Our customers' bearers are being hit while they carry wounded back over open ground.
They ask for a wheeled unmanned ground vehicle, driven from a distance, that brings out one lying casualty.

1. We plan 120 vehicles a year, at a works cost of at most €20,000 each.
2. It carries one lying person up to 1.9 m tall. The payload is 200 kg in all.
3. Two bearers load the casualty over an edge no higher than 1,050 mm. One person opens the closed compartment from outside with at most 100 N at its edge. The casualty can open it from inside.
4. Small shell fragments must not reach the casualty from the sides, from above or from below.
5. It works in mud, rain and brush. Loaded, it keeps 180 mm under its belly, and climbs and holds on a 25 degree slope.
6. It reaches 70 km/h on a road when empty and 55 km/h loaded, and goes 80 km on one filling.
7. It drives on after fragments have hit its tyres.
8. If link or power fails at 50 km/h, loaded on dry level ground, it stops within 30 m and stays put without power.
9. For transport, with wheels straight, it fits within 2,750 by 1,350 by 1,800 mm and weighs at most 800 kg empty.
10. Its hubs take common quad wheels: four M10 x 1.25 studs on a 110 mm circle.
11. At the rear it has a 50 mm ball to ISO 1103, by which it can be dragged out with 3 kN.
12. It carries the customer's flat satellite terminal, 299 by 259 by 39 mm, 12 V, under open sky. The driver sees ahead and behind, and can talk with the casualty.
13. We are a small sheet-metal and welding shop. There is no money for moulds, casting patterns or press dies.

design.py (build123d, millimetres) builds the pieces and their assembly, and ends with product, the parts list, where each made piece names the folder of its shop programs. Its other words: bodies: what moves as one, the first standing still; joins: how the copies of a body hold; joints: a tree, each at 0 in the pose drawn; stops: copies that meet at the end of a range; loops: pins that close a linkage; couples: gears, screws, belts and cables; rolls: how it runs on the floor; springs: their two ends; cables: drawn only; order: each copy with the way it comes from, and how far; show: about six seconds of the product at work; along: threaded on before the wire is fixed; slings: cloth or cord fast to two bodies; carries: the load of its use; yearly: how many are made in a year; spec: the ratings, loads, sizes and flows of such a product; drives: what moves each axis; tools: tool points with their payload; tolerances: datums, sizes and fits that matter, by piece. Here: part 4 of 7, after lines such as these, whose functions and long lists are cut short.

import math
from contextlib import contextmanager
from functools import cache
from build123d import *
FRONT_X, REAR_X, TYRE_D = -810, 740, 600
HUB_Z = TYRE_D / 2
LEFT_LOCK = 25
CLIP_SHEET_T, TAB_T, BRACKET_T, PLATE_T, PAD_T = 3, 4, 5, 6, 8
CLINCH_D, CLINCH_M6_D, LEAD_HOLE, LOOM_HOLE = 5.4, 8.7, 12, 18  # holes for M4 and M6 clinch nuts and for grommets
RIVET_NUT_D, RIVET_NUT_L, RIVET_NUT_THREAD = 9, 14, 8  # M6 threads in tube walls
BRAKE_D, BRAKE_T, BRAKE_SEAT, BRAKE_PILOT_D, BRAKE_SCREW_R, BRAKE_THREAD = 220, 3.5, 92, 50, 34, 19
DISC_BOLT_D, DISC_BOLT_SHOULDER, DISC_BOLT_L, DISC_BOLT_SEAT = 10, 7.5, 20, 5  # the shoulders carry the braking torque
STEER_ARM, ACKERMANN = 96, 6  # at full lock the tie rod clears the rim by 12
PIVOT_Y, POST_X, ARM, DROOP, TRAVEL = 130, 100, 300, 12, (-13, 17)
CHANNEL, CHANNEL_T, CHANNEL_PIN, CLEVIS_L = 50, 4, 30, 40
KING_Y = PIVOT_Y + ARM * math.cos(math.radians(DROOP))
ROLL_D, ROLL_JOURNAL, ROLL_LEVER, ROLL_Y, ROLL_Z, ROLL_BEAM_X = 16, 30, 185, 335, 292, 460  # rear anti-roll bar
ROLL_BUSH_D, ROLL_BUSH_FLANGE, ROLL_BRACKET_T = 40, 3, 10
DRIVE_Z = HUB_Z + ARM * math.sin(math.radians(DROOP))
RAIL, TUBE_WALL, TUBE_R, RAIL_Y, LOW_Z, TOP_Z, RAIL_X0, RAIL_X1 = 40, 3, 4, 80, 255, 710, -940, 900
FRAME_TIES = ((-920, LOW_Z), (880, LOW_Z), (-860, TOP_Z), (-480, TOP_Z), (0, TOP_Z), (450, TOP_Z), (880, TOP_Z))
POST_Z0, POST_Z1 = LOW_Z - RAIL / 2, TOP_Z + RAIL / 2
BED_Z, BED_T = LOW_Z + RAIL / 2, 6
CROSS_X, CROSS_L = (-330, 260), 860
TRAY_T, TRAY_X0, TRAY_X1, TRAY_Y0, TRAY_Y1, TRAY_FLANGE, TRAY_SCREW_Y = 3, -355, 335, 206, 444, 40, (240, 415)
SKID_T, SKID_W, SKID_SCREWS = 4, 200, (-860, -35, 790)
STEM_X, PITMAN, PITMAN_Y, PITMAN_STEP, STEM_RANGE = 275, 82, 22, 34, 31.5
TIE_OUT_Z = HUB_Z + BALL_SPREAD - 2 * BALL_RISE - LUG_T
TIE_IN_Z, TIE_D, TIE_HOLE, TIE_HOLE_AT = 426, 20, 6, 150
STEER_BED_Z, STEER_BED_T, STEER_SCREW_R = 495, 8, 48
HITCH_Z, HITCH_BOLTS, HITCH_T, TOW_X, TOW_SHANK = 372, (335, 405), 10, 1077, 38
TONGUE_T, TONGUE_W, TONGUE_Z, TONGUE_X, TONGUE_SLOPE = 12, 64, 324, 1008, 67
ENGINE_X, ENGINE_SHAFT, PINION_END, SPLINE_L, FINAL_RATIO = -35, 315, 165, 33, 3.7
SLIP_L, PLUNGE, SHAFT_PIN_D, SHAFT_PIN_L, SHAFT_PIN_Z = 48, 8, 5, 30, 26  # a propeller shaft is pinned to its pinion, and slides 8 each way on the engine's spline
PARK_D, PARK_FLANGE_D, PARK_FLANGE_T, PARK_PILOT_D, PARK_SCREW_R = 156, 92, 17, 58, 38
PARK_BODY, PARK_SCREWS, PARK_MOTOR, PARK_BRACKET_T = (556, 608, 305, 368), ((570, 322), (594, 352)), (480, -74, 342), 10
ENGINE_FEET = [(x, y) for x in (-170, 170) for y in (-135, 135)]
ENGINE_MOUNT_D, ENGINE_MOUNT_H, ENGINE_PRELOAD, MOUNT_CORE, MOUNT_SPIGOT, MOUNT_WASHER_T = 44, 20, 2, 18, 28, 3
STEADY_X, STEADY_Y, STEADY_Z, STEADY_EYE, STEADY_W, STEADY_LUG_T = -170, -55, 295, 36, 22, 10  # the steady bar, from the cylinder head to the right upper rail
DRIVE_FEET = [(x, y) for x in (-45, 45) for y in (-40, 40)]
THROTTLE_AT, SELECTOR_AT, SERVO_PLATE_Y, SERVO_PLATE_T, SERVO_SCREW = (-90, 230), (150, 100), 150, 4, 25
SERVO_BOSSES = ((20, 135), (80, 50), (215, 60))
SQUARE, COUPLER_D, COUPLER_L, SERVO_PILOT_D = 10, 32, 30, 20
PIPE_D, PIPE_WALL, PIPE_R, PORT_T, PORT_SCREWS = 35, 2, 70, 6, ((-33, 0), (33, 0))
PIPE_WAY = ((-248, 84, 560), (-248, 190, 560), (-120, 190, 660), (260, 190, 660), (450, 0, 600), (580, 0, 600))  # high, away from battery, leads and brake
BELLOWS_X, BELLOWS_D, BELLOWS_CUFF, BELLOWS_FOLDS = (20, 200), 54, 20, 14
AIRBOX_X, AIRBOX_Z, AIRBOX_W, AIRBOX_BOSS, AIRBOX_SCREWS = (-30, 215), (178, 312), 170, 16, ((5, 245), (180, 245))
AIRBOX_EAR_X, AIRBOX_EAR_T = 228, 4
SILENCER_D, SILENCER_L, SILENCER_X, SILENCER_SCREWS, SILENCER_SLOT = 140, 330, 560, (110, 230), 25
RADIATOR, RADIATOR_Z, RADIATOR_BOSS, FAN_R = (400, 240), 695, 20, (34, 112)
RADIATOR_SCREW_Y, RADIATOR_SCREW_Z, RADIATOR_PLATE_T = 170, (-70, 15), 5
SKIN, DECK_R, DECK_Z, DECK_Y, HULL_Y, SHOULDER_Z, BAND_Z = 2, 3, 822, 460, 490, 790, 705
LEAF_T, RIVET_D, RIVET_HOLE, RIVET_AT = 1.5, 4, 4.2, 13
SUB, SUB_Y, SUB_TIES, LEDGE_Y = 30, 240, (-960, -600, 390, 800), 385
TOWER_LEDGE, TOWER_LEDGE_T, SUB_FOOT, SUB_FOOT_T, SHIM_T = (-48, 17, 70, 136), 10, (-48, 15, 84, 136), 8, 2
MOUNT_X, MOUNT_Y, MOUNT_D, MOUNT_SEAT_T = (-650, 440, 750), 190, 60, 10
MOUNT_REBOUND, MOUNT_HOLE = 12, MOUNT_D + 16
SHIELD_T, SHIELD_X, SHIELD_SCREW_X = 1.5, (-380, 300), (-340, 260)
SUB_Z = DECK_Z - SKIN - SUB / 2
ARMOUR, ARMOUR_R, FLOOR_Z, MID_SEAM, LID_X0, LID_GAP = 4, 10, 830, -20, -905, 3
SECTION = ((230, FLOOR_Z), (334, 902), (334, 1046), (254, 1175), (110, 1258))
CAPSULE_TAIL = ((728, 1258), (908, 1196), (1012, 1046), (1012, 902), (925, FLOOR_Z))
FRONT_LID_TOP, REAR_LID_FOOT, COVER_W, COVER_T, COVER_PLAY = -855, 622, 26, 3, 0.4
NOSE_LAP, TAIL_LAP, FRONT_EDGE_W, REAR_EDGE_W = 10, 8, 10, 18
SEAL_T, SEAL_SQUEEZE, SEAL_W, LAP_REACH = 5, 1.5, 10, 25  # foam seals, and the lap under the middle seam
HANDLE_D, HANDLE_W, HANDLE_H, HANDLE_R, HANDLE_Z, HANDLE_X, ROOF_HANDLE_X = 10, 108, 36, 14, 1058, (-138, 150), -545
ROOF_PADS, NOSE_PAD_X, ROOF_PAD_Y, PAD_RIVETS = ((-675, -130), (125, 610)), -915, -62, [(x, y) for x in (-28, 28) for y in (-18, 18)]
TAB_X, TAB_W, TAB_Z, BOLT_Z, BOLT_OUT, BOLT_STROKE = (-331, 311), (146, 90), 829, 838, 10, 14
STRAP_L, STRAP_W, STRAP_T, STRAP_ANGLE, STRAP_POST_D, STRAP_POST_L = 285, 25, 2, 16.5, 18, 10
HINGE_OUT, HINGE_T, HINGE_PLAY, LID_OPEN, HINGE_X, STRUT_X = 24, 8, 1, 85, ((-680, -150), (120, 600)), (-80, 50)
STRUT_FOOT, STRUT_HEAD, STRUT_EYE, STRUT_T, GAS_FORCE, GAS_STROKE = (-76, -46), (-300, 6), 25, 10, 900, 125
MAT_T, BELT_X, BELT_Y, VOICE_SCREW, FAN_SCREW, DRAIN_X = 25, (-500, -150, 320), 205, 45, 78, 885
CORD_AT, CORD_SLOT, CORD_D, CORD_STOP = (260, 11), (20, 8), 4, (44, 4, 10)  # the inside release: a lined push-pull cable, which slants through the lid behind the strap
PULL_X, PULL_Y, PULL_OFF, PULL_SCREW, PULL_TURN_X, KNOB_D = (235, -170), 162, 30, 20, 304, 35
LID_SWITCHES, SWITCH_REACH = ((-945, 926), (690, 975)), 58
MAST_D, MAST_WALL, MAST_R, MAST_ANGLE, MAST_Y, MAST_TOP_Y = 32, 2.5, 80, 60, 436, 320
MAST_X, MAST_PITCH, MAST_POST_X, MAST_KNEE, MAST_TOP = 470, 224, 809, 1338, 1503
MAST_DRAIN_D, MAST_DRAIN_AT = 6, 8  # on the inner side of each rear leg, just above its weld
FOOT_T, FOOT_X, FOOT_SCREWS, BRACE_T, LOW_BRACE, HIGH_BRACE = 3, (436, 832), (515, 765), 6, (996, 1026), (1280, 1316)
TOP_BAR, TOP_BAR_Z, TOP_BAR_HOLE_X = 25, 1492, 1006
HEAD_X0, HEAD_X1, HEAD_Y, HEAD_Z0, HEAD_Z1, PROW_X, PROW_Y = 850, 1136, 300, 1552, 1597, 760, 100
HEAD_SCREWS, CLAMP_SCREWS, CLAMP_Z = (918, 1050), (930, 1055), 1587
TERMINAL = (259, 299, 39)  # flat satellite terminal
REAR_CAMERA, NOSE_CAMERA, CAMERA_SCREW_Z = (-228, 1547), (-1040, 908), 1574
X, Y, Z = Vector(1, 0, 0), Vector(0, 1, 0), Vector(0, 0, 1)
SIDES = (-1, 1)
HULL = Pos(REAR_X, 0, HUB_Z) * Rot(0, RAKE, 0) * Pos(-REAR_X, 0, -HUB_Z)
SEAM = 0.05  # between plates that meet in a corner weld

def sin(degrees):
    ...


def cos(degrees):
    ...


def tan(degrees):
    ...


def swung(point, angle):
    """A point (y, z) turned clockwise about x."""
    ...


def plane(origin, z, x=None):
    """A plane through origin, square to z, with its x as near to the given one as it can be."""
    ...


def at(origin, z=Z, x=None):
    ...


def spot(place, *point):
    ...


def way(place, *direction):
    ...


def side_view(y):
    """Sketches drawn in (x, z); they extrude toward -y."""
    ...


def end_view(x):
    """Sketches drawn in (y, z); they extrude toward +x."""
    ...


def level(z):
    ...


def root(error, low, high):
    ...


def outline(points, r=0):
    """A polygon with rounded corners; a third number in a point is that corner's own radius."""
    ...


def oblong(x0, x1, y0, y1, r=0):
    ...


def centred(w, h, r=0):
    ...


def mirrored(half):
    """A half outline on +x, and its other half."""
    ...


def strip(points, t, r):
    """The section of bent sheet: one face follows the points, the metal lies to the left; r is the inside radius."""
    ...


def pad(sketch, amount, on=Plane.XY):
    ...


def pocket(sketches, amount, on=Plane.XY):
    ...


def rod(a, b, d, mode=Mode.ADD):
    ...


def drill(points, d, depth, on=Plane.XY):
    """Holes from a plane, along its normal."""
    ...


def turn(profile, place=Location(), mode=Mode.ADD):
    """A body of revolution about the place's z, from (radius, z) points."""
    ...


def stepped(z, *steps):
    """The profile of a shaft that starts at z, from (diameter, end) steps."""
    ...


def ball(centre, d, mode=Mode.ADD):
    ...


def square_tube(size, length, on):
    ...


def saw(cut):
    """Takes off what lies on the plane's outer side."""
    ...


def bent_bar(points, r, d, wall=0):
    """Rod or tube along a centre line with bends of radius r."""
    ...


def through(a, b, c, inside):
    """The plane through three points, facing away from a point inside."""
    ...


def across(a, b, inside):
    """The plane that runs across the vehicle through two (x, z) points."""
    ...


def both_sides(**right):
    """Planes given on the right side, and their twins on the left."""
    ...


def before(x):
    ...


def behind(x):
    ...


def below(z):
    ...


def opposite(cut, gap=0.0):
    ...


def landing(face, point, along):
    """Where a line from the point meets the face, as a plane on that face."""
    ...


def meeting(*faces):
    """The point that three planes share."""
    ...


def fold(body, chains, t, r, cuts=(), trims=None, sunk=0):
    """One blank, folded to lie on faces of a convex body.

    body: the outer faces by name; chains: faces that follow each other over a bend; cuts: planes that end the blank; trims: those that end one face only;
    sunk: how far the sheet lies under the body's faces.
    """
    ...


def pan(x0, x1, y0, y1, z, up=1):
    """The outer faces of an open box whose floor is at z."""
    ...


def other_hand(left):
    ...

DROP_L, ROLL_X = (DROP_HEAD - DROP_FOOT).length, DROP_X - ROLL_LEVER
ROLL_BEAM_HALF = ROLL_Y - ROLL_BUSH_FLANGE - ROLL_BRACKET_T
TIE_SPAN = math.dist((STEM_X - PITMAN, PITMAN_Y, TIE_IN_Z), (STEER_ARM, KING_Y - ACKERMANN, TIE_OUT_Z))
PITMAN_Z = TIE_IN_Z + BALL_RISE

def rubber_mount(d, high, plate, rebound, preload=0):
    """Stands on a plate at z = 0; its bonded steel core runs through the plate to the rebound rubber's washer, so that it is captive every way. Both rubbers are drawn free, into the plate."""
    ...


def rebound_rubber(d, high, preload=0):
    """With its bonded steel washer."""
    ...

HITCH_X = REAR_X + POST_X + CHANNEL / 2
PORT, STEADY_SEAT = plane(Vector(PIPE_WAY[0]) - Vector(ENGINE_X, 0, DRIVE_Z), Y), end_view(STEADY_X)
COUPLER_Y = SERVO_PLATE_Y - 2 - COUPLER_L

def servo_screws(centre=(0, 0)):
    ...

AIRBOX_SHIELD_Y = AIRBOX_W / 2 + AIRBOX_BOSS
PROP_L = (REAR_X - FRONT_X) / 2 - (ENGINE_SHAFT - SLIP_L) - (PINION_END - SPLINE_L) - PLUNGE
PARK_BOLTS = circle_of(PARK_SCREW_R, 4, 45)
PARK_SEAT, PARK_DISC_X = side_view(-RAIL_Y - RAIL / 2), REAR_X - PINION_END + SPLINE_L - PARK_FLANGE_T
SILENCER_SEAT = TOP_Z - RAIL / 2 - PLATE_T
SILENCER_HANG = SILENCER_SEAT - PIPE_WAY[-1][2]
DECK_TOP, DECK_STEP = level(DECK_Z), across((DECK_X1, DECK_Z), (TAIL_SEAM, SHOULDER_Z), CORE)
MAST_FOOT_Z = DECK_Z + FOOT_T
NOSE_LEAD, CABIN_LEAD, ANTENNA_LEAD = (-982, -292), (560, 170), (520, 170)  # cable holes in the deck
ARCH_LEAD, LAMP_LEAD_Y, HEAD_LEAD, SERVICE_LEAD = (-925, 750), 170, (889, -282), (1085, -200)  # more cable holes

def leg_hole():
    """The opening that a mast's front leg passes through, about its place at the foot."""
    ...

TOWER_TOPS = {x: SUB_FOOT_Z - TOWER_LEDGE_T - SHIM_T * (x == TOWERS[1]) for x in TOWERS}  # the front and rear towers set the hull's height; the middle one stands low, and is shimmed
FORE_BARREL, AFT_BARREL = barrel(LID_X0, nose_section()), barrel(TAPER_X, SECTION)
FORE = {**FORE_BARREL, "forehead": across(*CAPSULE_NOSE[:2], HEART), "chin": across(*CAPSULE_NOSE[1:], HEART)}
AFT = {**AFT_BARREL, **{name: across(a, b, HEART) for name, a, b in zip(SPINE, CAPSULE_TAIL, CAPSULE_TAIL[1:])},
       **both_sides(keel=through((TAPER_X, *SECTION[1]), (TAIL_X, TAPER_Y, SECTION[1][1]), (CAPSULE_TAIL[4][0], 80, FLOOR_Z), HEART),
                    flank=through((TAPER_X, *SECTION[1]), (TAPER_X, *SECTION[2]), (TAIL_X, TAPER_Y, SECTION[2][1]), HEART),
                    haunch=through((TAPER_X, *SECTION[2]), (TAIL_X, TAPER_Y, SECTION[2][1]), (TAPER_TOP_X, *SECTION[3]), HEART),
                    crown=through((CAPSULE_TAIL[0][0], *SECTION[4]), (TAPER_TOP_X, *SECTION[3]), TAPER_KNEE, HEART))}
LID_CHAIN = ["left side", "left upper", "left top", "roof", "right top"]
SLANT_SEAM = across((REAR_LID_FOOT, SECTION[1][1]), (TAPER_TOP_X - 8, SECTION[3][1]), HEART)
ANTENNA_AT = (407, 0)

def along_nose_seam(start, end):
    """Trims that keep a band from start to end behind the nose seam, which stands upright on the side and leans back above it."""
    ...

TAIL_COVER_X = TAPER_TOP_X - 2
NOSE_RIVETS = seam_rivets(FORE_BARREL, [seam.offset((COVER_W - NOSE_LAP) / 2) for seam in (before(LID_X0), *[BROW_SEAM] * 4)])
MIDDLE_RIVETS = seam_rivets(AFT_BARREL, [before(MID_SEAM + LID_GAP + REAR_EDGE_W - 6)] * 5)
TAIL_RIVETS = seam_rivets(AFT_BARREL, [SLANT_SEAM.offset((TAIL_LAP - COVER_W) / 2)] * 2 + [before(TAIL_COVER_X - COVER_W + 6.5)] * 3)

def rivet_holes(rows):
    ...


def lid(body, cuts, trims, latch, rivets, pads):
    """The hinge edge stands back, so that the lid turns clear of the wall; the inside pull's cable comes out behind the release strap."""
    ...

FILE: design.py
def make_rear_lid():
    with BuildPart() as part:
        lid(AFT_BARREL, [behind(MID_SEAM + LID_GAP), SLANT_SEAM, before(CAPSULE_TAIL[0][0] - LID_GAP)], {}, latch_frame(AFT, TAB_X[1]), MIDDLE_RIVETS + TAIL_RIVETS, ROOF_PADS[1])
        drill([ANTENNA_AT], 16.4, -ARMOUR, level(SECTION[4][1]))
    return part.part


def seam_cover(body, cuts, trims=None):
    """A strip that lies on a lid along its edge."""
    over = {name: face.offset(COVER_T) for name, face in body.items()}
    fold(over, [LID_CHAIN], COVER_T, ARMOUR_R + ARMOUR, [*cuts, over["right upper"].offset(-14), over["left bilge"].offset(-9)], trims)


def make_nose_seam_cover():
    with BuildPart() as part:
        seam_cover(FORE_BARREL, [], along_nose_seam(-NOSE_LAP, COVER_W - NOSE_LAP))
        rivet_holes(NOSE_RIVETS)
    return part.part


def make_front_lid_edge():
    with BuildPart() as part:
        seam_cover(FORE_BARREL, [behind(MID_SEAM - LID_GAP - FRONT_EDGE_W), before(MID_SEAM - LID_GAP)])
    return part.part


def make_rear_lid_edge():
    with BuildPart() as part:
        seam_cover(AFT_BARREL, [behind(MID_SEAM + LID_GAP), before(MID_SEAM + LID_GAP + REAR_EDGE_W)])
        rivet_holes(MIDDLE_RIVETS)
    return part.part


def make_tail_seam_cover():
    slant, upright = [SLANT_SEAM.offset(TAIL_LAP), opposite(SLANT_SEAM, TAIL_LAP - COVER_W)], [before(TAIL_COVER_X), behind(TAIL_COVER_X - COVER_W)]
    with BuildPart() as part:
        seam_cover(AFT_BARREL, [], {name: slant if k < 2 else upright for k, name in enumerate(LID_CHAIN)})
        rivet_holes(TAIL_RIVETS)
    return part.part


# ---------------------------------------------------------------- lap and seals
LAP_SUNK = ARMOUR + SEAL_T - SEAL_SQUEEZE
LAP_X0 = max(landing(FORE[name].offset(-ARMOUR - SEAM), AFT[name].offset(-LAP_SUNK).origin, X).origin.X for name in LID_CHAIN)


def under_middle_seam(x0, x1, t, r, sunk):
    fold(AFT_BARREL, [LID_CHAIN], t, r, [behind(x0), before(x1), AFT["right upper"].offset(-ARMOUR - 9), AFT["left bilge"].offset(-ARMOUR - 11)], sunk=sunk)


def make_seam_lap():
    """Armour under the middle seam, welded where the tapering front lid comes down to it. The rear lid shuts on it, and so opens first."""
    with BuildPart() as part:
        under_middle_seam(LAP_X0, MID_SEAM + LAP_REACH, ARMOUR, ARMOUR_R, LAP_SUNK)
    return part.part


def make_seam_seal():
    with BuildPart() as part:
        under_middle_seam(MID_SEAM - LID_GAP - 3, MID_SEAM + LID_GAP + 7, SEAL_T, ARMOUR_R + ARMOUR, LAP_SUNK - SEAL_T)
    return part.part


def edge_seal(body, wall, lid, x0, x1):
    """Stuck inside a wall's edge; the lid shuts on its lip. It is drawn free, into the lid."""
    a, b = (body[name].offset(-ARMOUR) for name in (wall, lid))
    start, end = (meeting(a, b, before(x)) for x in (x0, x1))
    u, v = ((m.z_dir * m.z_dir.dot(n.z_dir) - n.z_dir).normalized() for m, n in ((a, b), (b, a)))
    back = SEAL_T - SEAL_SQUEEZE
    section = [u * 0.4, u * SEAL_W, u * SEAL_W - a.z_dir * back, (a.z_dir + b.z_dir) * (-back / (1 + a.z_dir.dot(b.z_dir))),
               v * SEAL_W - b.z_dir * back, v * SEAL_W + b.z_dir * SEAL_SQUEEZE, v * 2 + b.z_dir * SEAL_SQUEEZE]
    with BuildPart() as part:
        extrude(Face(Wire.make_polygon([start + p for p in section])), (end - start).length, dir=(end - start).normalized())
    return part.part


def make_front_sill_seal():
    return edge_seal(FORE, "left bilge", "left side", LID_X0 + 1, MID_SEAM - 1)


def make_rear_sill_seal():
    return edge_seal(AFT, "left bilge", "left side", MID_SEAM, REAR_LID_FOOT)


def make_front_hinge_seal():
    return edge_seal(FORE, "right upper", "right top", FRONT_LID_TOP - 8, MID_SEAM - 1)


def make_rear_hinge_seal():
    return edge_seal(AFT, "right upper", "right top", MID_SEAM, CAPSULE_TAIL[0][0] - LID_GAP)


HANDLE_WAY = ((-HANDLE_W / 2, 0, 0), (-HANDLE_W / 2, 0, HANDLE_H), (HANDLE_W / 2, 0, HANDLE_H), (HANDLE_W / 2, 0, 0))


def make_handle():
    with BuildPart() as part:
        bent_bar(HANDLE_WAY, HANDLE_R, HANDLE_D)
    return part.part


def make_roof_pad():
    with BuildPart() as part:
        pad(centred(78, 60, 5), BRACKET_T)
        drill(PAD_RIVETS, RIVET_HOLE, BRACKET_T)
    return part.part


# ---------------------------------------------------------------- lid hinges
def hinge_frame(body, x):
    """Origin on the hinge line; x along it, y outward and z up, as they lie amidships."""
    wall, top = body["right upper"], body["right top"]
    axis, out = wall.z_dir.cross(top.z_dir).normalized(), (wall.z_dir + top.z_dir).normalized()
    crease = Vector(MID_SEAM, *SECTION[3])
    middle = (AFT["right upper"].z_dir + AFT["right top"].z_dir).normalized()
    return at(crease + axis * ((x - MID_SEAM) / axis.X) + out * HINGE_OUT, out, axis) * Rot(middle.get_angle(Z), 0, 0)


def on_facet(name, along, off):
    """A point (y, z) from the hinge line: so far from the crease along the wall or the lid, and so far off its outer face."""
    normal, out = AFT[name].z_dir, (AFT["right upper"].z_dir + AFT["right top"].z_dir).normalized()
    p = -out * HINGE_OUT + X.cross(normal) * (along if name == "right top" else -along) + normal * off
    return p.Y, p.Z


def hinge_lug(facet, bore, end):
    foot = [on_facet(facet, along, 0.1) for along in (8, 70)]
    pad(outline([*foot, on_facet(facet, 70, 8), (*on_facet(facet, 4, 38), 10), *end, (*on_facet(facet, -20, 10), 6)]), HINGE_T, end_view(0))
    drill([(0, 0)], bore, HINGE_T, end_view(0))


def make_wall_lug():
    with BuildPart() as part:
        hinge_lug("right upper", 8, [(*on_facet("right upper", -24, 32), 10)])
    return part.part


def make_lid_lug():
    """Its heel lands on the wall when the lid is open, before the gas spring runs out."""
    heel = [(*swung(on_facet("right upper", along, off), -LID_OPEN), r) for along, off, r in ((54, 12, 5), (54, 0.1, 4), (38, 0.1, 0))]
    with BuildPart() as part:
        hinge_lug("right top", 10.3, heel)
    return part.part


def make_strut_foot():
    y, z = STRUT_FOOT
    with BuildPart() as part:
        pad(outline([on_facet("right upper", 14, -ARMOUR - 0.1), on_facet("right upper", 100, -ARMOUR - 0.1), (y - 16, z - 18, 12), (y - 18, z + 16, 12)]), STRUT_T, end_view(0))
        drill([STRUT_FOOT], 10, STRUT_T, end_view(0))
    return part.part


def make_strut_arm():
    y, z = STRUT_HEAD
    with BuildPart() as part:
        pad(outline([on_facet("right top", 50, -ARMOUR - 0.1), on_facet("right top", 140, -ARMOUR - 0.1), (y - 16, z + 16, 14), (y - 16, z - 16, 14)]), STRUT_T, end_view(0))
        drill([STRUT_HEAD], 10, STRUT_T, end_view(0))
    return part.part


STRUT_SHUT = math.dist(STRUT_FOOT, STRUT_HEAD)


def strut_eye(z):
    rod((0.2, 0, z), (STRUT_EYE - 0.2, 0, z), 22)
    rod((0, 0, z), (STRUT_EYE, 0, z), 12.1, Mode.SUBTRACT)


def make_gas_spring():
    """The tube, from its eye on the lid: the rod points down, so that the oil wets the seal and brakes the end of the stroke.
    A shut lid outweighs it; from about 30 degrees up it lifts the lid, and holds it open."""
    centre, end = Pos(STRUT_EYE / 2, 0, 0), 84 + GAS_STROKE
    with BuildPart() as part:
        turn(stepped(8, (10, 50), (22, end)), centre)
        turn(stepped(58, (18, end - 10), (10.1, end)), centre, Mode.SUBTRACT)
        strut_eye(0)
    return part.part


def make_gas_spring_rod():
    with BuildPart() as part:
        turn(stepped(66, (17.9, 74), (10, STRUT_SHUT - 8)), Pos(STRUT_EYE / 2, 0, 0))
        strut_eye(STRUT_SHUT)
    return part.part


# ---------------------------------------------------------------- lid latches: x along the lid's side, y up, z outward; origin on the lid, beside the bolt's middle
STRAP_PIN = 14  # the strap's screw on the bolt's tail
STRAP_LINE = Pos(STRAP_PIN, 0) * Rot(0, 0, STRAP_ANGLE)
STRAP_TOP, CORD_SEAT = tuple(spot(STRAP_LINE, STRAP_L, 0))[:2], STRAP_LINE * Pos(*CORD_AT)
BOLT_LINE, STRAP_Z = TAB_T + BOLT_OUT - 1, TAB_T + BOLT_OUT + 7
KEEPER_X = -52


def latch_tab(body, x):
    """Laps the lid's lower edge and hangs to just over the deck."""
    top = landing(body["left bilge"], latch_frame(body, x).position, Z).origin.Z - BOLT_Z + 12
    wide, narrow, foot = TAB_W[0] / 2, TAB_W[1] / 2, TAB_Z - BOLT_Z
    pad(outline([(-40, foot), (narrow, foot), (wide, top - 12), (wide, top), (-wide, top), (-wide, top - 12), (-40, 10)], 3), TAB_T)


def make_front_latch_tab():
    with BuildPart() as part:
        latch_tab(FORE, TAB_X[0])
    return part.part


def make_rear_latch_tab():
    with BuildPart() as part:
        latch_tab(AFT, TAB_X[1])
    return part.part


def make_spring_bolt_case():
    with BuildPart() as part:
        pad(oblong(-40, 0, -9, 9, 1), BOLT_OUT + 7, level(TAB_T))
        turn(stepped(-40, (10.2, -34), (13, -30 + BOLT_STROKE), (10.2, 0)), at((0, 0, BOLT_LINE), X), Mode.SUBTRACT)
    return part.part


BOLT_SLAM = Vector(0, -0.86, -0.51)  # the way that it travels as the lid shuts


def make_spring_bolt():
    """Its spring, in the case, pushes it forward into the keeper; as the lid shuts, the keeper cams it back by its bevel."""
    z = BOLT_LINE
    with BuildPart() as part:
        turn([(0, -54), (5, -54), (5, -34), (6.4, -34), (6.4, -30), (5, -30), (5, 6), (0, 6)], at((0, 0, z), X))
        saw(plane(Vector(-54, 0, z) - BOLT_SLAM * 4, BOLT_SLAM * 1.2 - X))
        pad(oblong(5, STRAP_PIN + 9, -8, 8, 2), STRAP_Z - 5, level(5))
        turn([(0, 7), (2.5, 7), (2.5, 22), (3.5, 24), (3.5, 29, 2), (0, 29)], at((8.5, 0, z), Y))  # grip
        drill([(STRAP_PIN, 0)], 6, -12, level(STRAP_Z))
    return part.part


def keeper(body, x):
    """A plate on the tub's bilge, square to the bolt, with the eye that the bolt enters."""
    place = Plane(latch_frame(body, x) * at((KEEPER_X, 0, 0), X, Y))
    bilge = [place.to_local_coords(landing(body["left bilge"].offset(SEAM), place.from_local_coords((0, z, 0)), place.x_dir).origin) for z in (-12, -34)]
    (a, b), z = [(p.X, p.Y) for p in bilge], BOLT_LINE
    pad(outline([a, b, (b[0] - 18, b[1], 6), (-11, -4, 6), (-11, z + 12, 8), (11, z + 12, 8), (11, -6, 4)]), PAD_T)
    drill([(0, z)], 11, PAD_T)


def latch_frame(body, x):
    return landing(body["left side"], (x, 0, BOLT_Z), Y).location


def make_front_keeper():
    with BuildPart() as part:
        keeper(FORE, TAB_X[0])
    return part.part


def make_rear_keeper():
    with BuildPart() as part:
        keeper(AFT, TAB_X[1])
    return part.part


def make_release_strap():
    """Webbing from the bolt's tail, where it is gathered, to the lid: a pull outward draws the bolt and lifts the lid."""
    half, end = STRAP_W / 2, STRAP_L + 12
    with BuildPart() as part:
        pad(strip([(-10, STRAP_Z), (14, STRAP_Z), (STRAP_L - 12, STRAP_POST_L), (end, STRAP_POST_L)], STRAP_T, STRAP_T), STRAP_W, side_view(half))
        pocket([outline([(-10, s * 7), (45, s * half), (-10, s * half)]) for s in SIDES], 2 * STRAP_Z)
        drill([(0, 0), (STRAP_L, 0)], 6.6, 2 * STRAP_Z)
    return part.part


def make_cable_stop():
    # The sheath of the inside release ends here, behind the strap
    with BuildPart() as part:
        pad(centred(8, 10, 1), CORD_STOP[2] + 5 - TAB_T, level(TAB_T))
        drill([(0, CORD_STOP[2])], CORD_D + 0.2, 8, end_view(-4))
    return part.part


PULL_LINE, PULL_HEEL = at((0, 0, PULL_OFF), X), 8
PULL_SCREWS = [(0, s * PULL_SCREW) for s in SIDES]


def make_pull_case():
    # Inside the lid, by the patient's hand; z runs inward
    with BuildPart() as part:
        pad(centred(24, 2 * PULL_SCREW + 16, 5), 4, level(PAD_T))
        pad(centred(24, 8), PULL_OFF - PAD_T, level(PAD_T))
        turn(stepped(-20, (14, 20)), PULL_LINE)
        turn(stepped(-20, (6.1, PULL_HEEL - 4 - BOLT_STROKE), (10.1, PULL_HEEL), (CORD_D + 0.2, 20)), PULL_LINE, Mode.SUBTRACT)
        drill(PULL_SCREWS, 6.6, 4, level(PAD_T))
    return part.part


def make_pull_knob():
    # 40 N along the hinge line draw the bolt, and add nothing to the lid's weight. A twist then locks it, so that both hands are free to push; the twist isn't drawn
    with BuildPart() as part:
        turn(stepped(-34, (6, PULL_HEEL - 4), (10, PULL_HEEL)), PULL_LINE)
        ball((-30 - KNOB_D / 2, 0, PULL_OFF), KNOB_D)
    return part.part


def make_strap_post():
    r = STRAP_POST_D / 2
    with BuildPart() as part:
        turn([(0, 0), (r, 0), (r, STRAP_POST_L - 0.5), (r - 0.5, STRAP_POST_L), (0, STRAP_POST_L)])
        drill([(0, 0)], 6, STRAP_POST_L)
    return part.part


def make_lid_switch():
    # Reaches across the seam from its pad, and senses the shut lid from inside, 2 mm off
    with BuildPart() as part:
        pad(oblong(-11, SWITCH_REACH, -9, 9, 2), 4, level(PAD_T))
        pad(oblong(SWITCH_REACH - 18, SWITCH_REACH, -9, 9, 2), PAD_T + 8, level(2))
        drill([(0, 0)], 6.6, 4, level(PAD_T))
    return part.part


# ---------------------------------------------------------------- cabin
HEAD_REST_X, HEAD_REST_Y = 690, 73


def make_mat():
    with BuildPart() as part:
        pad(outline([(-1030, -185), (760, -185), (860, -90), (860, 90), (760, 185), (-1030, 185)], 30), MAT_T)
        pocket([oblong(x - 28, x + 28, s * 160, s * 230, 25) for x in MOUNT_X for s in SIDES] + [oblong(ANTENNA_LEAD[0] - 30, CABIN_LEAD[0] + 30, CABIN_LEAD[1] - 28, 230, 25)], MAT_T)
    return part.part


def make_head_rest():
    """One on each side of the head; nothing closes their end, so that a tall head lies between them too."""
    with BuildPart() as part:
        pad(oblong(-110, 130, -15, 15, 14), MAT_T)
    return part.part


def make_anchor_pad():
    """Welded inside the capsule, so that no screw passes through the armour."""
    with BuildPart() as part:
        pad(centred(22, 50, 4), PAD_T)
        drill([(0, 0)], 6, PAD_T)
    return part.part


def make_belt():
    with BuildPart() as part:
        pad(strip([(-BELT_Y - 12, 0), (14 - BELT_Y, 0), (-175, 140), (-90, 200), (90, 200), (175, 140), (BELT_Y - 14, 0), (BELT_Y + 12, 0)], 2, 2), 50, end_view(-25))
        pad(centred(60, 70, 8), 12, level(196))
        drill([(0, s * BELT_Y) for s in SIDES], 6.6, 2)
    return part.part


def make_voice_unit():
    with BuildPart() as part:
        pad(centred(110, 70, 8), 4)
        pad(centred(72, 70, 8), 34)
        pocket([Pos(0, y) * centred(44, 3, 1.5) for y in range(-18, 19, 6)], 2, level(32))
        drill([(s * VOICE_SCREW, 0) for s in SIDES], 6.6, 4)
    return part.part


def make_cabin_fan():
    with BuildPart() as part:
        pad(centred(130, 56, 6), 24)
        pad(centred(2 * FAN_SCREW + 20, 30, 6), 4, level(PAD_T))
        drill([(s * FAN_SCREW, 0) for s in SIDES], 6.6, 4, level(PAD_T))
        pocket([Pos(x, 0) * centred(46, 46, 23) for x in (-30, 30)], 24)
        for x in (-30, 30):
            rod((x, 0, 4), (x, 0, 22), 20)
            pad(Pos(x, 0) * centred(48, 4), 3, level(19))
    return part.part


MOUNT_Z = SUB_Z - SUB / 2


def make_capsule_mount():
    """Its core is tapped at both ends."""
    with BuildPart() as part:
        rubber_mount(MOUNT_D, FLOOR_Z - MOUNT_Z, MOUNT_SEAT_T, MOUNT_REBOUND)
        drill([(0, 0)], 10, -14, level(FLOOR_Z - MOUNT_Z))
        drill([(0, 0)], 10, 20, level(-MOUNT_SEAT_T - MOUNT_REBOUND))
    return part.part


def make_capsule_rebound_rubber():
    return rebound_rubber(MOUNT_D, MOUNT_REBOUND)


def make_antenna():
    with BuildPart() as part:
        turn([(0, -22), (8, -22), (8, 0), (20, 0), (20, 10), (18, 10), (17, 43, 8), (0, 43)])
    return part.part


def make_nose_camera():
    with BuildPart() as part:
        turn([(0, 0), (40, 0), (40, 16, 10), (0, 16)])
        rod((0, 10, 10), (0, 30, 40), 30)
        turn([(0, -28), (30, -28, 26), (30, 16), (25, 34), (21, 34), (21, 31), (0, 31)], at((0, 38, 48), -X))
        drill([(0, -22), (0, 22)], 5, 10)
    return part.part


# ================================================================ mast
MAST_LEAN = (MAST_Y - MAST_TOP_Y) / (MAST_TOP - MAST_KNEE)
HOOP = Vector(sin(MAST_ANGLE), 0, -cos(MAST_ANGLE))  # square to the plane that a left and a right leg share
LEG_REACH = MAST_D / 2 / sin(MAST_ANGLE)


def on_leg(z, rear=0, s=-1):
    """The centre of a mast leg at a height."""
    return Vector(MAST_X + rear * MAST_PITCH + (z - MAST_FOOT_Z) / tan(MAST_ANGLE), s * (MAST_Y - MAST_LEAN * max(z - MAST_KNEE, 0)), z)


def front_leg_way(s):
    return [on_leg(z, 0, s) for z in (MAST_FOOT_Z - 10, MAST_KNEE, MAST_TOP)]


def rear_leg_way(s):
    knee = MAST_FOOT_Z + (MAST_POST_X - MAST_X - MAST_PITCH) * tan(MAST_ANGLE)
    return [Vector(MAST_POST_X, s * MAST_Y, MAST_FOOT_Z), *(on_leg(z, 1, s) for z in (knee, MAST_KNEE, MAST_TOP))]


def make_mast_front_leg():
    with BuildPart() as part:
        bent_bar(front_leg_way(-1), MAST_R, MAST_D, MAST_WALL)
    return part.part


def rear_leg(s):
    """Its lower end is welded shut on the foot; the rain that passes its cap leaves by the drain."""
    bent_bar(rear_leg_way(s), MAST_R, MAST_D, MAST_WALL)
    drill([(MAST_POST_X, MAST_FOOT_Z + MAST_DRAIN_AT)], MAST_DRAIN_D, s * MAST_D, side_view(s * MAST_Y))


def make_mast_rear_leg_left():
    with BuildPart() as part:
        rear_leg(-1)
    return part.part


def make_mast_rear_leg_right():
    with BuildPart() as part:
        rear_leg(1)
    return part.part


@cache
def make_mast_foot_left():
    drop = (DECK_Z - SHOULDER_Z) / (HULL_Y - DECK_Y)
    upstand = 44 - MAST_Y
    with BuildPart() as part:
        pad(strip([(-DECK_Y - 16.3, DECK_Z - 16 * drop), (-DECK_Y - 0.3, DECK_Z), (upstand, DECK_Z), (upstand, 862)], FOOT_T, FOOT_T), FOOT_X[1] - FOOT_X[0], end_view(FOOT_X[0]))
        pocket([oblong(FOOT_X[0], 508, upstand - 12, upstand), oblong(788, FOOT_X[1], upstand - 12, upstand)], 50, DECK_TOP)
        pocket([Pos(x, 848) * centred(30, 9, 4.5) for x in (558, 728)], FOOT_T, side_view(upstand))
        pocket(Pos(0, -MAST_Y) * leg_hole(), FOOT_T, DECK_TOP)
        drill([(x, -MAST_Y) for x in FOOT_SCREWS], 9, FOOT_T, DECK_TOP)
    return part.part


def make_mast_foot_right():
    return other_hand(make_mast_foot_left())


def brace(heights, rear_end):
    front_end = [(on_leg(z).X + LEG_REACH + SEAM, z) for z in heights]
    pad(outline([*front_end, *rear_end[::-1]]), BRACE_T)
    middle = (front_end[0][0] + front_end[1][0] + rear_end[0][0] + rear_end[1][0]) / 4
    drill([(middle + 50 * s, sum(heights) / 2) for s in SIDES], 7, BRACE_T)


def make_lower_brace():
    with BuildPart() as part:
        brace(LOW_BRACE, [(MAST_POST_X - MAST_D / 2 - SEAM, z) for z in LOW_BRACE])
    return part.part


def make_upper_brace():
    with BuildPart() as part:
        brace(HIGH_BRACE, [(on_leg(z, 1).X - LEG_REACH - SEAM, z) for z in HIGH_BRACE])
    return part.part


TOP_BAR_L = MAST_PITCH - 2 * LEG_REACH - 2 * SEAM
TOP_BAR_X, TOP_BAR_Y = on_leg(TOP_BAR_Z).X + MAST_PITCH / 2, on_leg(TOP_BAR_Z, 0, 1).Y


def make_top_bar():
    with BuildPart() as part:
        square_tube(TOP_BAR, 2 * TOP_BAR_L, end_view(-TOP_BAR_L))
        for s in SIDES:
            saw(plane((s * TOP_BAR_L / 2, 0, 0), HOOP * s))
        drill([(x - TOP_BAR_X, 0) for x in HEAD_SCREWS], RIVET_NUT_D, -TUBE_WALL, level(TOP_BAR / 2))
        drill([(TOP_BAR_HOLE_X - TOP_BAR_X, 0)], 6, TOP_BAR, side_view(TOP_BAR / 2))
    return part.part


def make_cross_bar():
    """Lies in the plane of two legs, between their upper ends."""
    lean = MAST_LEAN * sin(MAST_ANGLE)
    half = MAST_TOP_Y - MAST_D / 2 * math.hypot(1, lean) - SEAM
    with BuildPart() as part:
        pad(outline(mirrored([(half + 46 * lean, -46), (half + 10 * lean, -10)])), BRACE_T)
    return part.part


def make_tube_cap():
    rib = MAST_D / 2 - MAST_WALL + 0.3  # squeezed by the tube
    with BuildPart() as part:
        turn([(0, -12), (rib - 1, -12), (rib, -10), (rib, 0), (MAST_D / 2, 0), (MAST_D / 2, 7, 6), (0, 7)])
        drill([(0, 0)], 18, -12)
        drill([(0, 0)], 12, 7)
    return part.part


def make_head_tray():
    with BuildPart() as part:
        fold(pan(HEAD_X0 - 50, HEAD_X1, -HEAD_Y, HEAD_Y, HEAD_Z0), [["left", "floor", "right"], ["floor", "rear"]], SKIN, SKIN, [behind(HEAD_X0), below(HEAD_Z1)])
        drill([(x, CLAMP_Z) for x in CLAMP_SCREWS], 6.6, 2 * HEAD_Y, side_view(HEAD_Y))
        drill([(x, CLAMP_Z - 19) for x in CLAMP_SCREWS], 5, 2 * HEAD_Y, side_view(HEAD_Y))
        drill([(REAR_CAMERA[0] + s * 26, CAMERA_SCREW_Z) for s in SIDES], 5.5, -SKIN, end_view(HEAD_X1))
        drill([(REAR_CAMERA[0], CAMERA_SCREW_Z)], 14, -SKIN, end_view(HEAD_X1))
        drill([HEAD_LEAD, SERVICE_LEAD], LOOM_HOLE, SKIN, level(HEAD_Z0))  # cable ways
        drill([(HEAD_X1 - 18, s * (HEAD_Y - 25)) for s in SIDES], 8, SKIN, level(HEAD_Z0))  # drains
    return part.part


def make_head_prow():
    faces = {"front": behind(PROW_X), **both_sides(wing=through((PROW_X, PROW_Y, 0), (PROW_X, PROW_Y, 1), (HEAD_X0 - SKIN, HEAD_Y, 0), (HEAD_X1, 0, 0)))}
    rise = across((PROW_X, 1526), (HEAD_X0, HEAD_Z0), (900, 0, 1600))
    with BuildPart() as part:
        fold(faces, [["left wing", "front", "right wing"]], SKIN, SKIN, [before(HEAD_X0 - SEAM), below(HEAD_Z1 - 2), rise])
        for name in ("left wing", "right wing"):
            wing = landing(faces[name], ((PROW_X + HEAD_X0) / 2, 0, 1568), Y)
            up = math.copysign(1, wing.y_dir.Z)
            slits = ([(-78, 20), (-62, 20), (22, -8), (10, -10)], [(-80, -28), (-72, -31), (70, 3), (70, 8)], [(88, -8), (93, -8), (93, 22), (88, 22)])
            for slit in slits:
                pocket(outline([(u, v * up) for u, v in slit]), -SKIN, wing)
    return part.part


def make_head_bracket():
    """Its web carries the tray; its foot is screwed to the top bar."""
    z, half = TOP_BAR_Z + TOP_BAR / 2, 101
    with BuildPart() as part:
        pad(strip([(-TOP_BAR_Y - 12, z), (5 - HEAD_Y, z), (5 - HEAD_Y, HEAD_Z0)], CLIP_SHEET_T, CLIP_SHEET_T), 2 * half, end_view(-half))
        pocket([outline([(s * half, HEAD_Z0), (s * half, z), (s * 80, z), (s * 80, z + 12)]) for s in SIDES], 60, side_view(20 - HEAD_Y))
        drill([(s * (HEAD_SCREWS[1] - HEAD_SCREWS[0]) / 2, -TOP_BAR_Y) for s in SIDES], 6.6, CLIP_SHEET_T, level(z))
    return part.part


TERMINAL_LEDGE, TERMINAL_X = 10, (HEAD_X0 + HEAD_X1) / 2 - 6
TERMINAL_SCREW_Y = TERMINAL[1] / 2 + 11
TERMINAL_SCREWS = [(x - TERMINAL_X, s * TERMINAL_SCREW_Y) for x in CLAMP_SCREWS for s in SIDES]


def make_terminal_clamp():
    # Holds the terminal's ledge down
    z = HEAD_Z0 + SKIN + TERMINAL_LEDGE
    with BuildPart() as part:
        pad(strip([(SKIN - HEAD_Y, HEAD_Z1), (SKIN - HEAD_Y, z), (-TERMINAL[1] / 2 - 1, z)], CLIP_SHEET_T, CLIP_SHEET_T), 24, end_view(-12))
        drill([(0, CLAMP_Z)], 6.6, -CLIP_SHEET_T, side_view(SKIN - HEAD_Y))
        drill([(0, -TERMINAL_SCREW_Y)], 5.5, CLIP_SHEET_T, level(z))
    return part.part


def make_satellite_terminal():
    with BuildPart() as part:
        pad(centred(TERMINAL[0], TERMINAL[1] + 44, 12), TERMINAL_LEDGE)
        pad(centred(*TERMINAL[:2], 12), TERMINAL[2])
        drill(TERMINAL_SCREWS, 5, TERMINAL_LEDGE)
    return part.part


def make_rear_camera():
    with BuildPart() as part:
        turn([(0, 0), (50, 0), (50, 14, 4), (44, 22), (0, 22)])
        turn([(0, 10), (40, 10), (40, 26, 20), (31, 66), (24, 66), (22, 80), (17, 80), (17, 77), (0, 77)], Pos(0, 10) * Rot(4, 0, 0))
        drill([(s * 26, CAMERA_SCREW_Z - REAR_CAMERA[1]) for s in SIDES], 5, 10)
    return part.part


# ================================================================ where each copy sits, and the order in which it goes in
# The shop welds and paints each weldment whole before it fits anything to it; these steps finish one side, then the other
PLACES, BODIES, JOINS, ORDER, OPEN_GROUPS = {}, {"chassis": []}, [], [], []
JOINTS, LOOPS, STOPS, COUPLES, SPRINGS, SLINGS, DRIVES = [], [], [], [], [], [], []

def put(name, place, body="chassis", **joins):
    """Places a copy and returns its name; weld=[...] and the like join it to others."""
    PLACES.setdefault(name, []).append(place)
    copy = f"{name}-{len(PLACES[name])}"
    BODIES.setdefault(body, []).append(copy)
    for kind, others in joins.items():
        JOINS.extend([copy, other, kind] for other in ([others] if isinstance(others, str) else others))
    return copy


def step(copies, *moves, **more):
    """The next step; the moves lead from the copies' place outward."""
    entry, moves = {"put": list(copies), **more}, [Vector(m) for m in moves]
    if len(moves) == 1:
        entry.update({"from": moves[0].normalized(), "travel": moves[0].length})
    elif moves:
        entry["path"] = moves
    (OPEN_GROUPS[-1] if OPEN_GROUPS else ORDER).append(entry)
    return copies


def fit(name, place, *moves, body="chassis", **joins):
    return step([put(name, place, body, **joins)], *moves)[0]


@contextmanager
def group(name, *moves):
    """What is built aside, and then goes in as one."""
    OPEN_GROUPS.append([])
    yield
    ORDER.append({"group": name, "steps": OPEN_GROUPS.pop()})
    step(["@" + name], *moves)


def fasten(name, places, body="chassis", via=(), **joins):
    """Screws or nuts that come in side by side, along their own z; via is their way to there."""
    length = float(name.rpartition("x")[2]) if name.startswith(("Screw", "Bolt")) else 16
    return step([put(name, place, body, **joins) for place in places], way(places[0], 0, 0, length + 2), *via)


def clinch(places, sheet, body="chassis", size=4):
    step([put(f"Clinch nut M{size}", place, body, press=sheet) for place in places], way(places[0], 0, 0, 8))


def rivet_nuts(places, tube):
    step([put("Rivet nut", place, crimp=tube) for place in places], way(places[0], 0, 0, RIVET_NUT_L + 2))


def taper_seat(centre, stud, lug, body="chassis"):
    """For the stud of a ball at this centre."""
    fit("Taper seat", at(centre, stud), Vector(stud) * -16, body=body, weld=lug)


def on(frame, points, z, up=1):
    """Places at points of a frame's plane, at a height, upright or turned over."""
    return [frame * at((*p, z), Z * up) for p in points]


def joint(name, kind, base, moves, point, axis, **more):
    JOINTS.append({"name": name, "type": kind, "on": base, "moves": moves, "at": Vector(point), "axis": Vector(axis), **more})


def loop(a, b, point, axis=Z, **more):
    LOOPS.append({"between": [a, b], "at": Vector(point), "axis": Vector(axis), **more})


def facing(s):
    """Leaves a piece drawn for the right side as it is, or turns it round for the left."""
    return Rot(0, 0, 90 - 90 * s)


def flat_on(s, x, z, t):
    """A plate drawn for the right side lies at a height in the hull; on the left it is turned over."""
    return HULL * at((x, 0, z + t * (s < 0)), Z * s)


def outward(s, x, y, z):
    """A frame on one side of the vehicle: z outward, y up."""
    return at((x, s * y, z), Y * s, X * -s)


HOME = Location()
AXLES = {"front": (FRONT_X, 1), "rear": (REAR_X, -1)}  # its x, and the way to the vehicle's middle
SIDE_NAMES = {-1: "left", 1: "right"}
AXLE_FRAMES = {axle: Pos(x, 0, 0) * facing(inward) for axle, (x, inward) in AXLES.items()}


# ---------------------------------------------------------------- steering pose
def upright_frame(axle, s, angle):
    return Pos(AXLES[axle][0], s * KING_Y, HUB_Z) * Rot(0, 0, angle) * outward(s, 0, 0, 0)


def tie_ends(axle, s, angle, stem):
    x, inward = AXLES[axle]
    inner = spot(AXLE_FRAMES[axle] * Pos(STEM_X, 0, 0) * Rot(0, 0, stem), -PITMAN, s * inward * PITMAN_Y, TIE_IN_Z)
    return inner, spot(upright_frame(axle, s, angle), -s * inward * STEER_ARM, TIE_OUT_Z - HUB_Z, -ACKERMANN)


def tie_slack(s, angle, stem):
    inner, outer = tie_ends("front", s, angle, stem)
    return (outer - inner).length - TIE_SPAN


STEM_ANGLE = root(lambda stem: tie_slack(-1, LEFT_LOCK, stem), -45, 0)
STEERED = {-1: LEFT_LOCK, 1: root(lambda angle: tie_slack(1, angle, STEM_ANGLE), 0, 40)}

# ---------------------------------------------------------------- frame
low_rails = [fit("Lower rail", Pos(0, -RAIL_Y, LOW_Z))]
low_ties = step([put("Frame tie", Pos(x, 0, z), weld=low_rails) for x, z in FRAME_TIES if z == LOW_Z], Z * 60)
low_rails.append(fit("Lower rail", Pos(0, RAIL_Y, LOW_Z), Y * 60, weld=low_ties))
step([put("Drive bed", Pos(x, 0, BED_Z), weld=low_rails) for x, _ in AXLES.values()], Z * 60)
fit("Engine bed", Pos(ENGINE_X, 0, BED_Z), Z * 60, weld=low_rails)
cross_members = step([put("Cross member", Pos(x, 0, BED_Z + RAIL / 2), weld=low_rails) for x in CROSS_X], Z * 60)
roll_beam = fit("Roll bar beam", Pos(ROLL_BEAM_X, 0, BED_Z + RAIL / 2), Z * 60, weld=low_rails)
roll_brackets = {s: fit("Roll bar bracket", side_view(s * (ROLL_BEAM_HALF + ROLL_BRACKET_T / 2) + ROLL_BRACKET_T / 2).location * Pos(ROLL_X, ROLL_Z), Y * s * 30, weld=roll_beam) for s in SIDES}
posts, top_rails = {}, []
for s, rail in zip(SIDES, low_rails):
    for x, _ in AXLES.values():
        for e in SIDES:
            posts[x + e * POST_X, s] = put("Pivot post", Pos(x + e * POST_X, s * (RAIL_Y + RAIL / 2), 0) * facing(s), weld=rail)
    row = step([post for (_, side), post in posts.items() if side == s], Y * s * 60)
    top_rails.append(fit("Upper rail", Pos(0, s * RAIL_Y, TOP_Z), Z * 60, weld=row))
    step([put("Clevis", Pos(x, s * (RAIL_Y + RAIL / 2), TOP_Z) * facing(s), weld=top_rails[-1]) for x, _ in AXLES.values()], Y * s * 60)
step([put("Frame tie", Pos(x, 0, z), weld=top_rails) for x, z in FRAME_TIES if z == TOP_Z], Z * 60)
steering_bed = AXLE_FRAMES["front"] * Pos(0, 0, STEER_BED_Z)
fit("Steering bed", steering_bed, X * 80, weld=[posts[FRONT_X + POST_X, s] for s in SIDES])
with group("toe plate", X * -80):
    toe_plate = fit("Toe plate", AXLE_FRAMES["rear"] * Pos(0, 0, PITMAN_Z), weld=[posts[REAR_X - POST_X, s] for s in SIDES])
    for s in SIDES:
        taper_seat(tie_ends("rear", s, 0, 0)[0], Z, toe_plate)
RADIATOR_X = FRONT_X - POST_X - CHANNEL / 2 - RADIATOR_PLATE_T
radiator_seat = at((RADIATOR_X, 0, RADIATOR_Z), -X, -Y)
step([put("Radiator plate", at((RADIATOR_X + RADIATOR_PLATE_T * (s < 0), 0, RADIATOR_Z), X * s, Y * s), weld=posts[FRONT_X - POST_X, s]) for s in SIDES], X * -40)
steady_seat = Pos(ENGINE_X, 0, DRIVE_Z) * STEADY_SEAT.location * Pos(0, STEADY_Z)
fit("Steady lug", steady_seat * Pos(RAIL_Y, 0), Z * -30, weld=top_rails[1])
fit("Parking bracket", PARK_SEAT.location, X * -40, weld=[low_rails[0], posts[REAR_X - POST_X, -1]])
fit("Silencer bracket", Pos(SILENCER_X, 0, SILENCER_SEAT), Z * -30, X * 300, weld=top_rails)
for name, (x, top) in zip(("Front", "Middle", "Rear"), TOWER_TOPS.items()):
    stand = fit(f"{name} tower", HULL, Z * 60, weld=top_rails)
    step([put("Tower ledge", flat_on(s, x, top, TOWER_LEDGE_T), weld=stand) for s in SIDES], Z * 30)
for s, rail in zip(SIDES, low_rails):
    rivet_nuts(on(HOME, [(x, s * RAIL_Y) for x in SKID_SCREWS], POST_Z0, -1), rail)
for x, member in zip(CROSS_X, cross_members):
    rivet_nuts(on(HOME, [(x, s * y) for y in TRAY_SCREW_Y for s in SIDES], BED_Z + RAIL), member)

# ---------------------------------------------------------------- engine and drive line
ENGINE = Pos(ENGINE_X, 0, DRIVE_Z)
engine_side = ENGINE * side_view(-SERVO_PLATE_Y).location
engine_feet = Pos(ENGINE_X, 0, BED_Z)
step([put("Engine mount", place) for place in on(engine_feet, ENGINE_FEET, BED_T)], Z * 30)
with group("engine", Z * 12, Y * -700):
    engine, output = put("Engine", ENGINE), put("Engine output", ENGINE * at((0, 0, 0), X), "drive line")
    spindles = {name: put("Control spindle", ENGINE * at((x, 0, z), -Y), name) for name, (x, z) in (("throttle", THROTTLE_AT), ("selector", SELECTOR_AT))}
    step([engine, output, *spindles.values()])
    fit("Airbox", ENGINE, X * 300, clamp=engine)
    fasten("Screw M6x16", on(ENGINE, [(AIRBOX_EAR_X, 0)], AIRBOX_Z[0] + AIRBOX_EAR_T))
    fit("Airbox shield", ENGINE, Y * 4, Z * 150)
    fasten("Screw M6x16", on(ENGINE * side_view(AIRBOX_SHIELD_Y).location, AIRBOX_SCREWS, -SHIELD_T, -1))
    step([put("Coupler", ENGINE * at((x, -COUPLER_Y - COUPLER_L / 2, z), -Y), name) for name, (x, z) in (("throttle", THROTTLE_AT), ("selector", SELECTOR_AT))], Y * -100)
    with group("servo plate", Y * -60):
        fit("Servo plate", engine_side)
        servos = {}
        for name, centre in (("throttle", THROTTLE_AT), ("selector", SELECTOR_AT)):
            seat = engine_side * Pos(*centre, SERVO_PLATE_T)
            servos[name] = step([put(f"{name.title()} servo", seat), put(f"{name.title()} servo output", seat, name)], Y * -40)
            fasten("Screw M5x10", on(engine_side, servo_screws(centre), 0, -1))
    fasten("Screw M8x16", on(engine_side, SERVO_BOSSES, SERVO_PLATE_T))
step([put("Engine rebound rubber", place) for place in on(engine_feet, ENGINE_FEET, 0, -1)], Z * -25)
fasten("Bolt M10x65", on(engine_feet, ENGINE_FEET, -ENGINE_MOUNT_H - MOUNT_WASHER_T, -1))
fit("Steady bar", steady_seat, X * 40, Y * -400)
fasten("Bolt M10x40", on(steady_seat, [(STEADY_Y, 0)], STEADY_W))
fasten("Bolt M10x45", on(steady_seat, [(RAIL_Y, 0)], STEADY_W))
fasten("Lock nut M10", on(steady_seat, [(RAIL_Y, 0)], -STEADY_LUG_T, -1))
joint("drive", "hinge", "chassis", "drive line", (ENGINE_X, 0, DRIVE_Z), X)
joint("throttle", "hinge", "chassis", "throttle", spot(engine_side, *THROTTLE_AT, 0), Y, range=[0, 75])
joint("selector", "hinge", "chassis", "selector", spot(engine_side, *SELECTOR_AT, 0), Y, range=[-50, 50])
# The variator and the range gearbox give the output's torque in low range, and its speed in high
DRIVES += [{"joint": "drive", "by": [engine, output], "rated": 350, "peak": 600, "speed": 16200, "brake": True},
           {"joint": "throttle", "by": servos["throttle"], "rated": 4, "peak": 6, "speed": 300},
           {"joint": "selector", "by": servos["selector"], "rated": 15, "peak": 25, "speed": 30}]

differentials = {}
for axle, (x, inward) in AXLES.items():
    frame = AXLE_FRAMES[axle] * Pos(0, 0, DRIVE_Z)
    sleeve = frame * at((PINION_END - SPLINE_L, 0, 0), X)
    with group(f"{axle} propeller shaft", X * -inward * 750):
        fit("Propeller shaft" if axle == "front" else "Flanged propeller shaft", sleeve, body="drive line")
        if axle == "rear":
            fit("Parking disc", sleeve * Pos(0, 0, PARK_FLANGE_T), X * -PROP_L, body="drive line")
            step([put("Disc bolt", place, "drive line") for place in on(sleeve, PARK_BOLTS, PARK_FLANGE_T + BRAKE_T)], X * (-DISC_BOLT_L - 2))
    _, pinion, differentials[axle] = step([put("Final drive", frame), put("Final drive pinion", frame * at((0, 0, 0), X), "drive line"),
                                           put("Final drive output", frame * at((0, 0, 0), Y), f"{axle} axle")], X * -inward * 350)
    fasten("Bolt M10x20", on(AXLE_FRAMES[axle], DRIVE_FEET, BED_Z, -1))
    fit("Shaft pin", sleeve * Pos(0, 0, SHAFT_PIN_Z) * Rot(0, 0, 90), Z * (SHAFT_PIN_L + 2), body="drive line", press=pinion)
    joint(f"{axle} axle", "hinge", "chassis", f"{axle} axle", frame.position, -Y)
    COUPLES.append({"follows": f"{axle} axle", "drive": "drive", "ratio": 1 / FINAL_RATIO, "between": [differentials[axle], pinion], "unit": True})
fit("Parking caliper", HOME, Z * 68, Y * -200)
fasten("Bolt M10x25", on(PARK_SEAT.location, PARK_SCREWS, PARK_BRACKET_T))

# ---------------------------------------------------------------- exhaust and hitch
port, silencer_seat = ENGINE * PORT.location, Pos(SILENCER_X, *PIPE_WAY[-1][1:])
fit("Exhaust ring", port, Y * 30)
with group("header", Y * 600):
    flange = fit("Exhaust flange", port)
    header = fit("Header pipe", HOME, Y * 30, weld=flange)
    bellows = fit("Exhaust bellows", at((BELLOWS_X[0], *PIPE_WAY[2][1:]), X), X * 30, weld=header)
    link_pipe = fit("Link pipe", HOME, X * 30, weld=bellows)
fasten("Bolt M8x16", on(port, PORT_SCREWS, PORT_T), via=[Y * 20, Z * 90])
fit("Silencer", silencer_seat, X * 450, clamp=link_pipe)
fasten("Screw M8x16", on(silencer_seat, [(x, 0) for x in SILENCER_SCREWS], SILENCER_HANG + PLATE_T))
hitch_seat = at((HITCH_X, 0, 0), X, Y)
with group("hitch", X * 200):
    plate = fit("Hitch plate", hitch_seat)
    beam = fit("Hitch beam", Pos(0, 0, HITCH_Z), X * 40, weld=plate)
    fit("Hitch tongue", HOME, X * 40, weld=beam)
    fit("Tow ball", Pos(TOW_X, 0, TONGUE_Z), Z * 60)
    fasten("Lock nut M20", on(HOME, [(TOW_X, 0)], TONGUE_Z - TONGUE_T, -1), via=[Z * -12])
for s in SIDES:
    fasten("Bolt M10x30", on(hitch_seat, [(s * PIVOT_Y, z) for z in HITCH_BOLTS], HITCH_T))
    fasten("Lock nut M10", on(hitch_seat, [(s * PIVOT_Y, z) for z in HITCH_BOLTS], -CHANNEL_T, -1), via=[Y * s * 60])

# ---------------------------------------------------------------- steering unit
steering_seat = steering_bed * Pos(STEM_X, 0, STEER_BED_T)
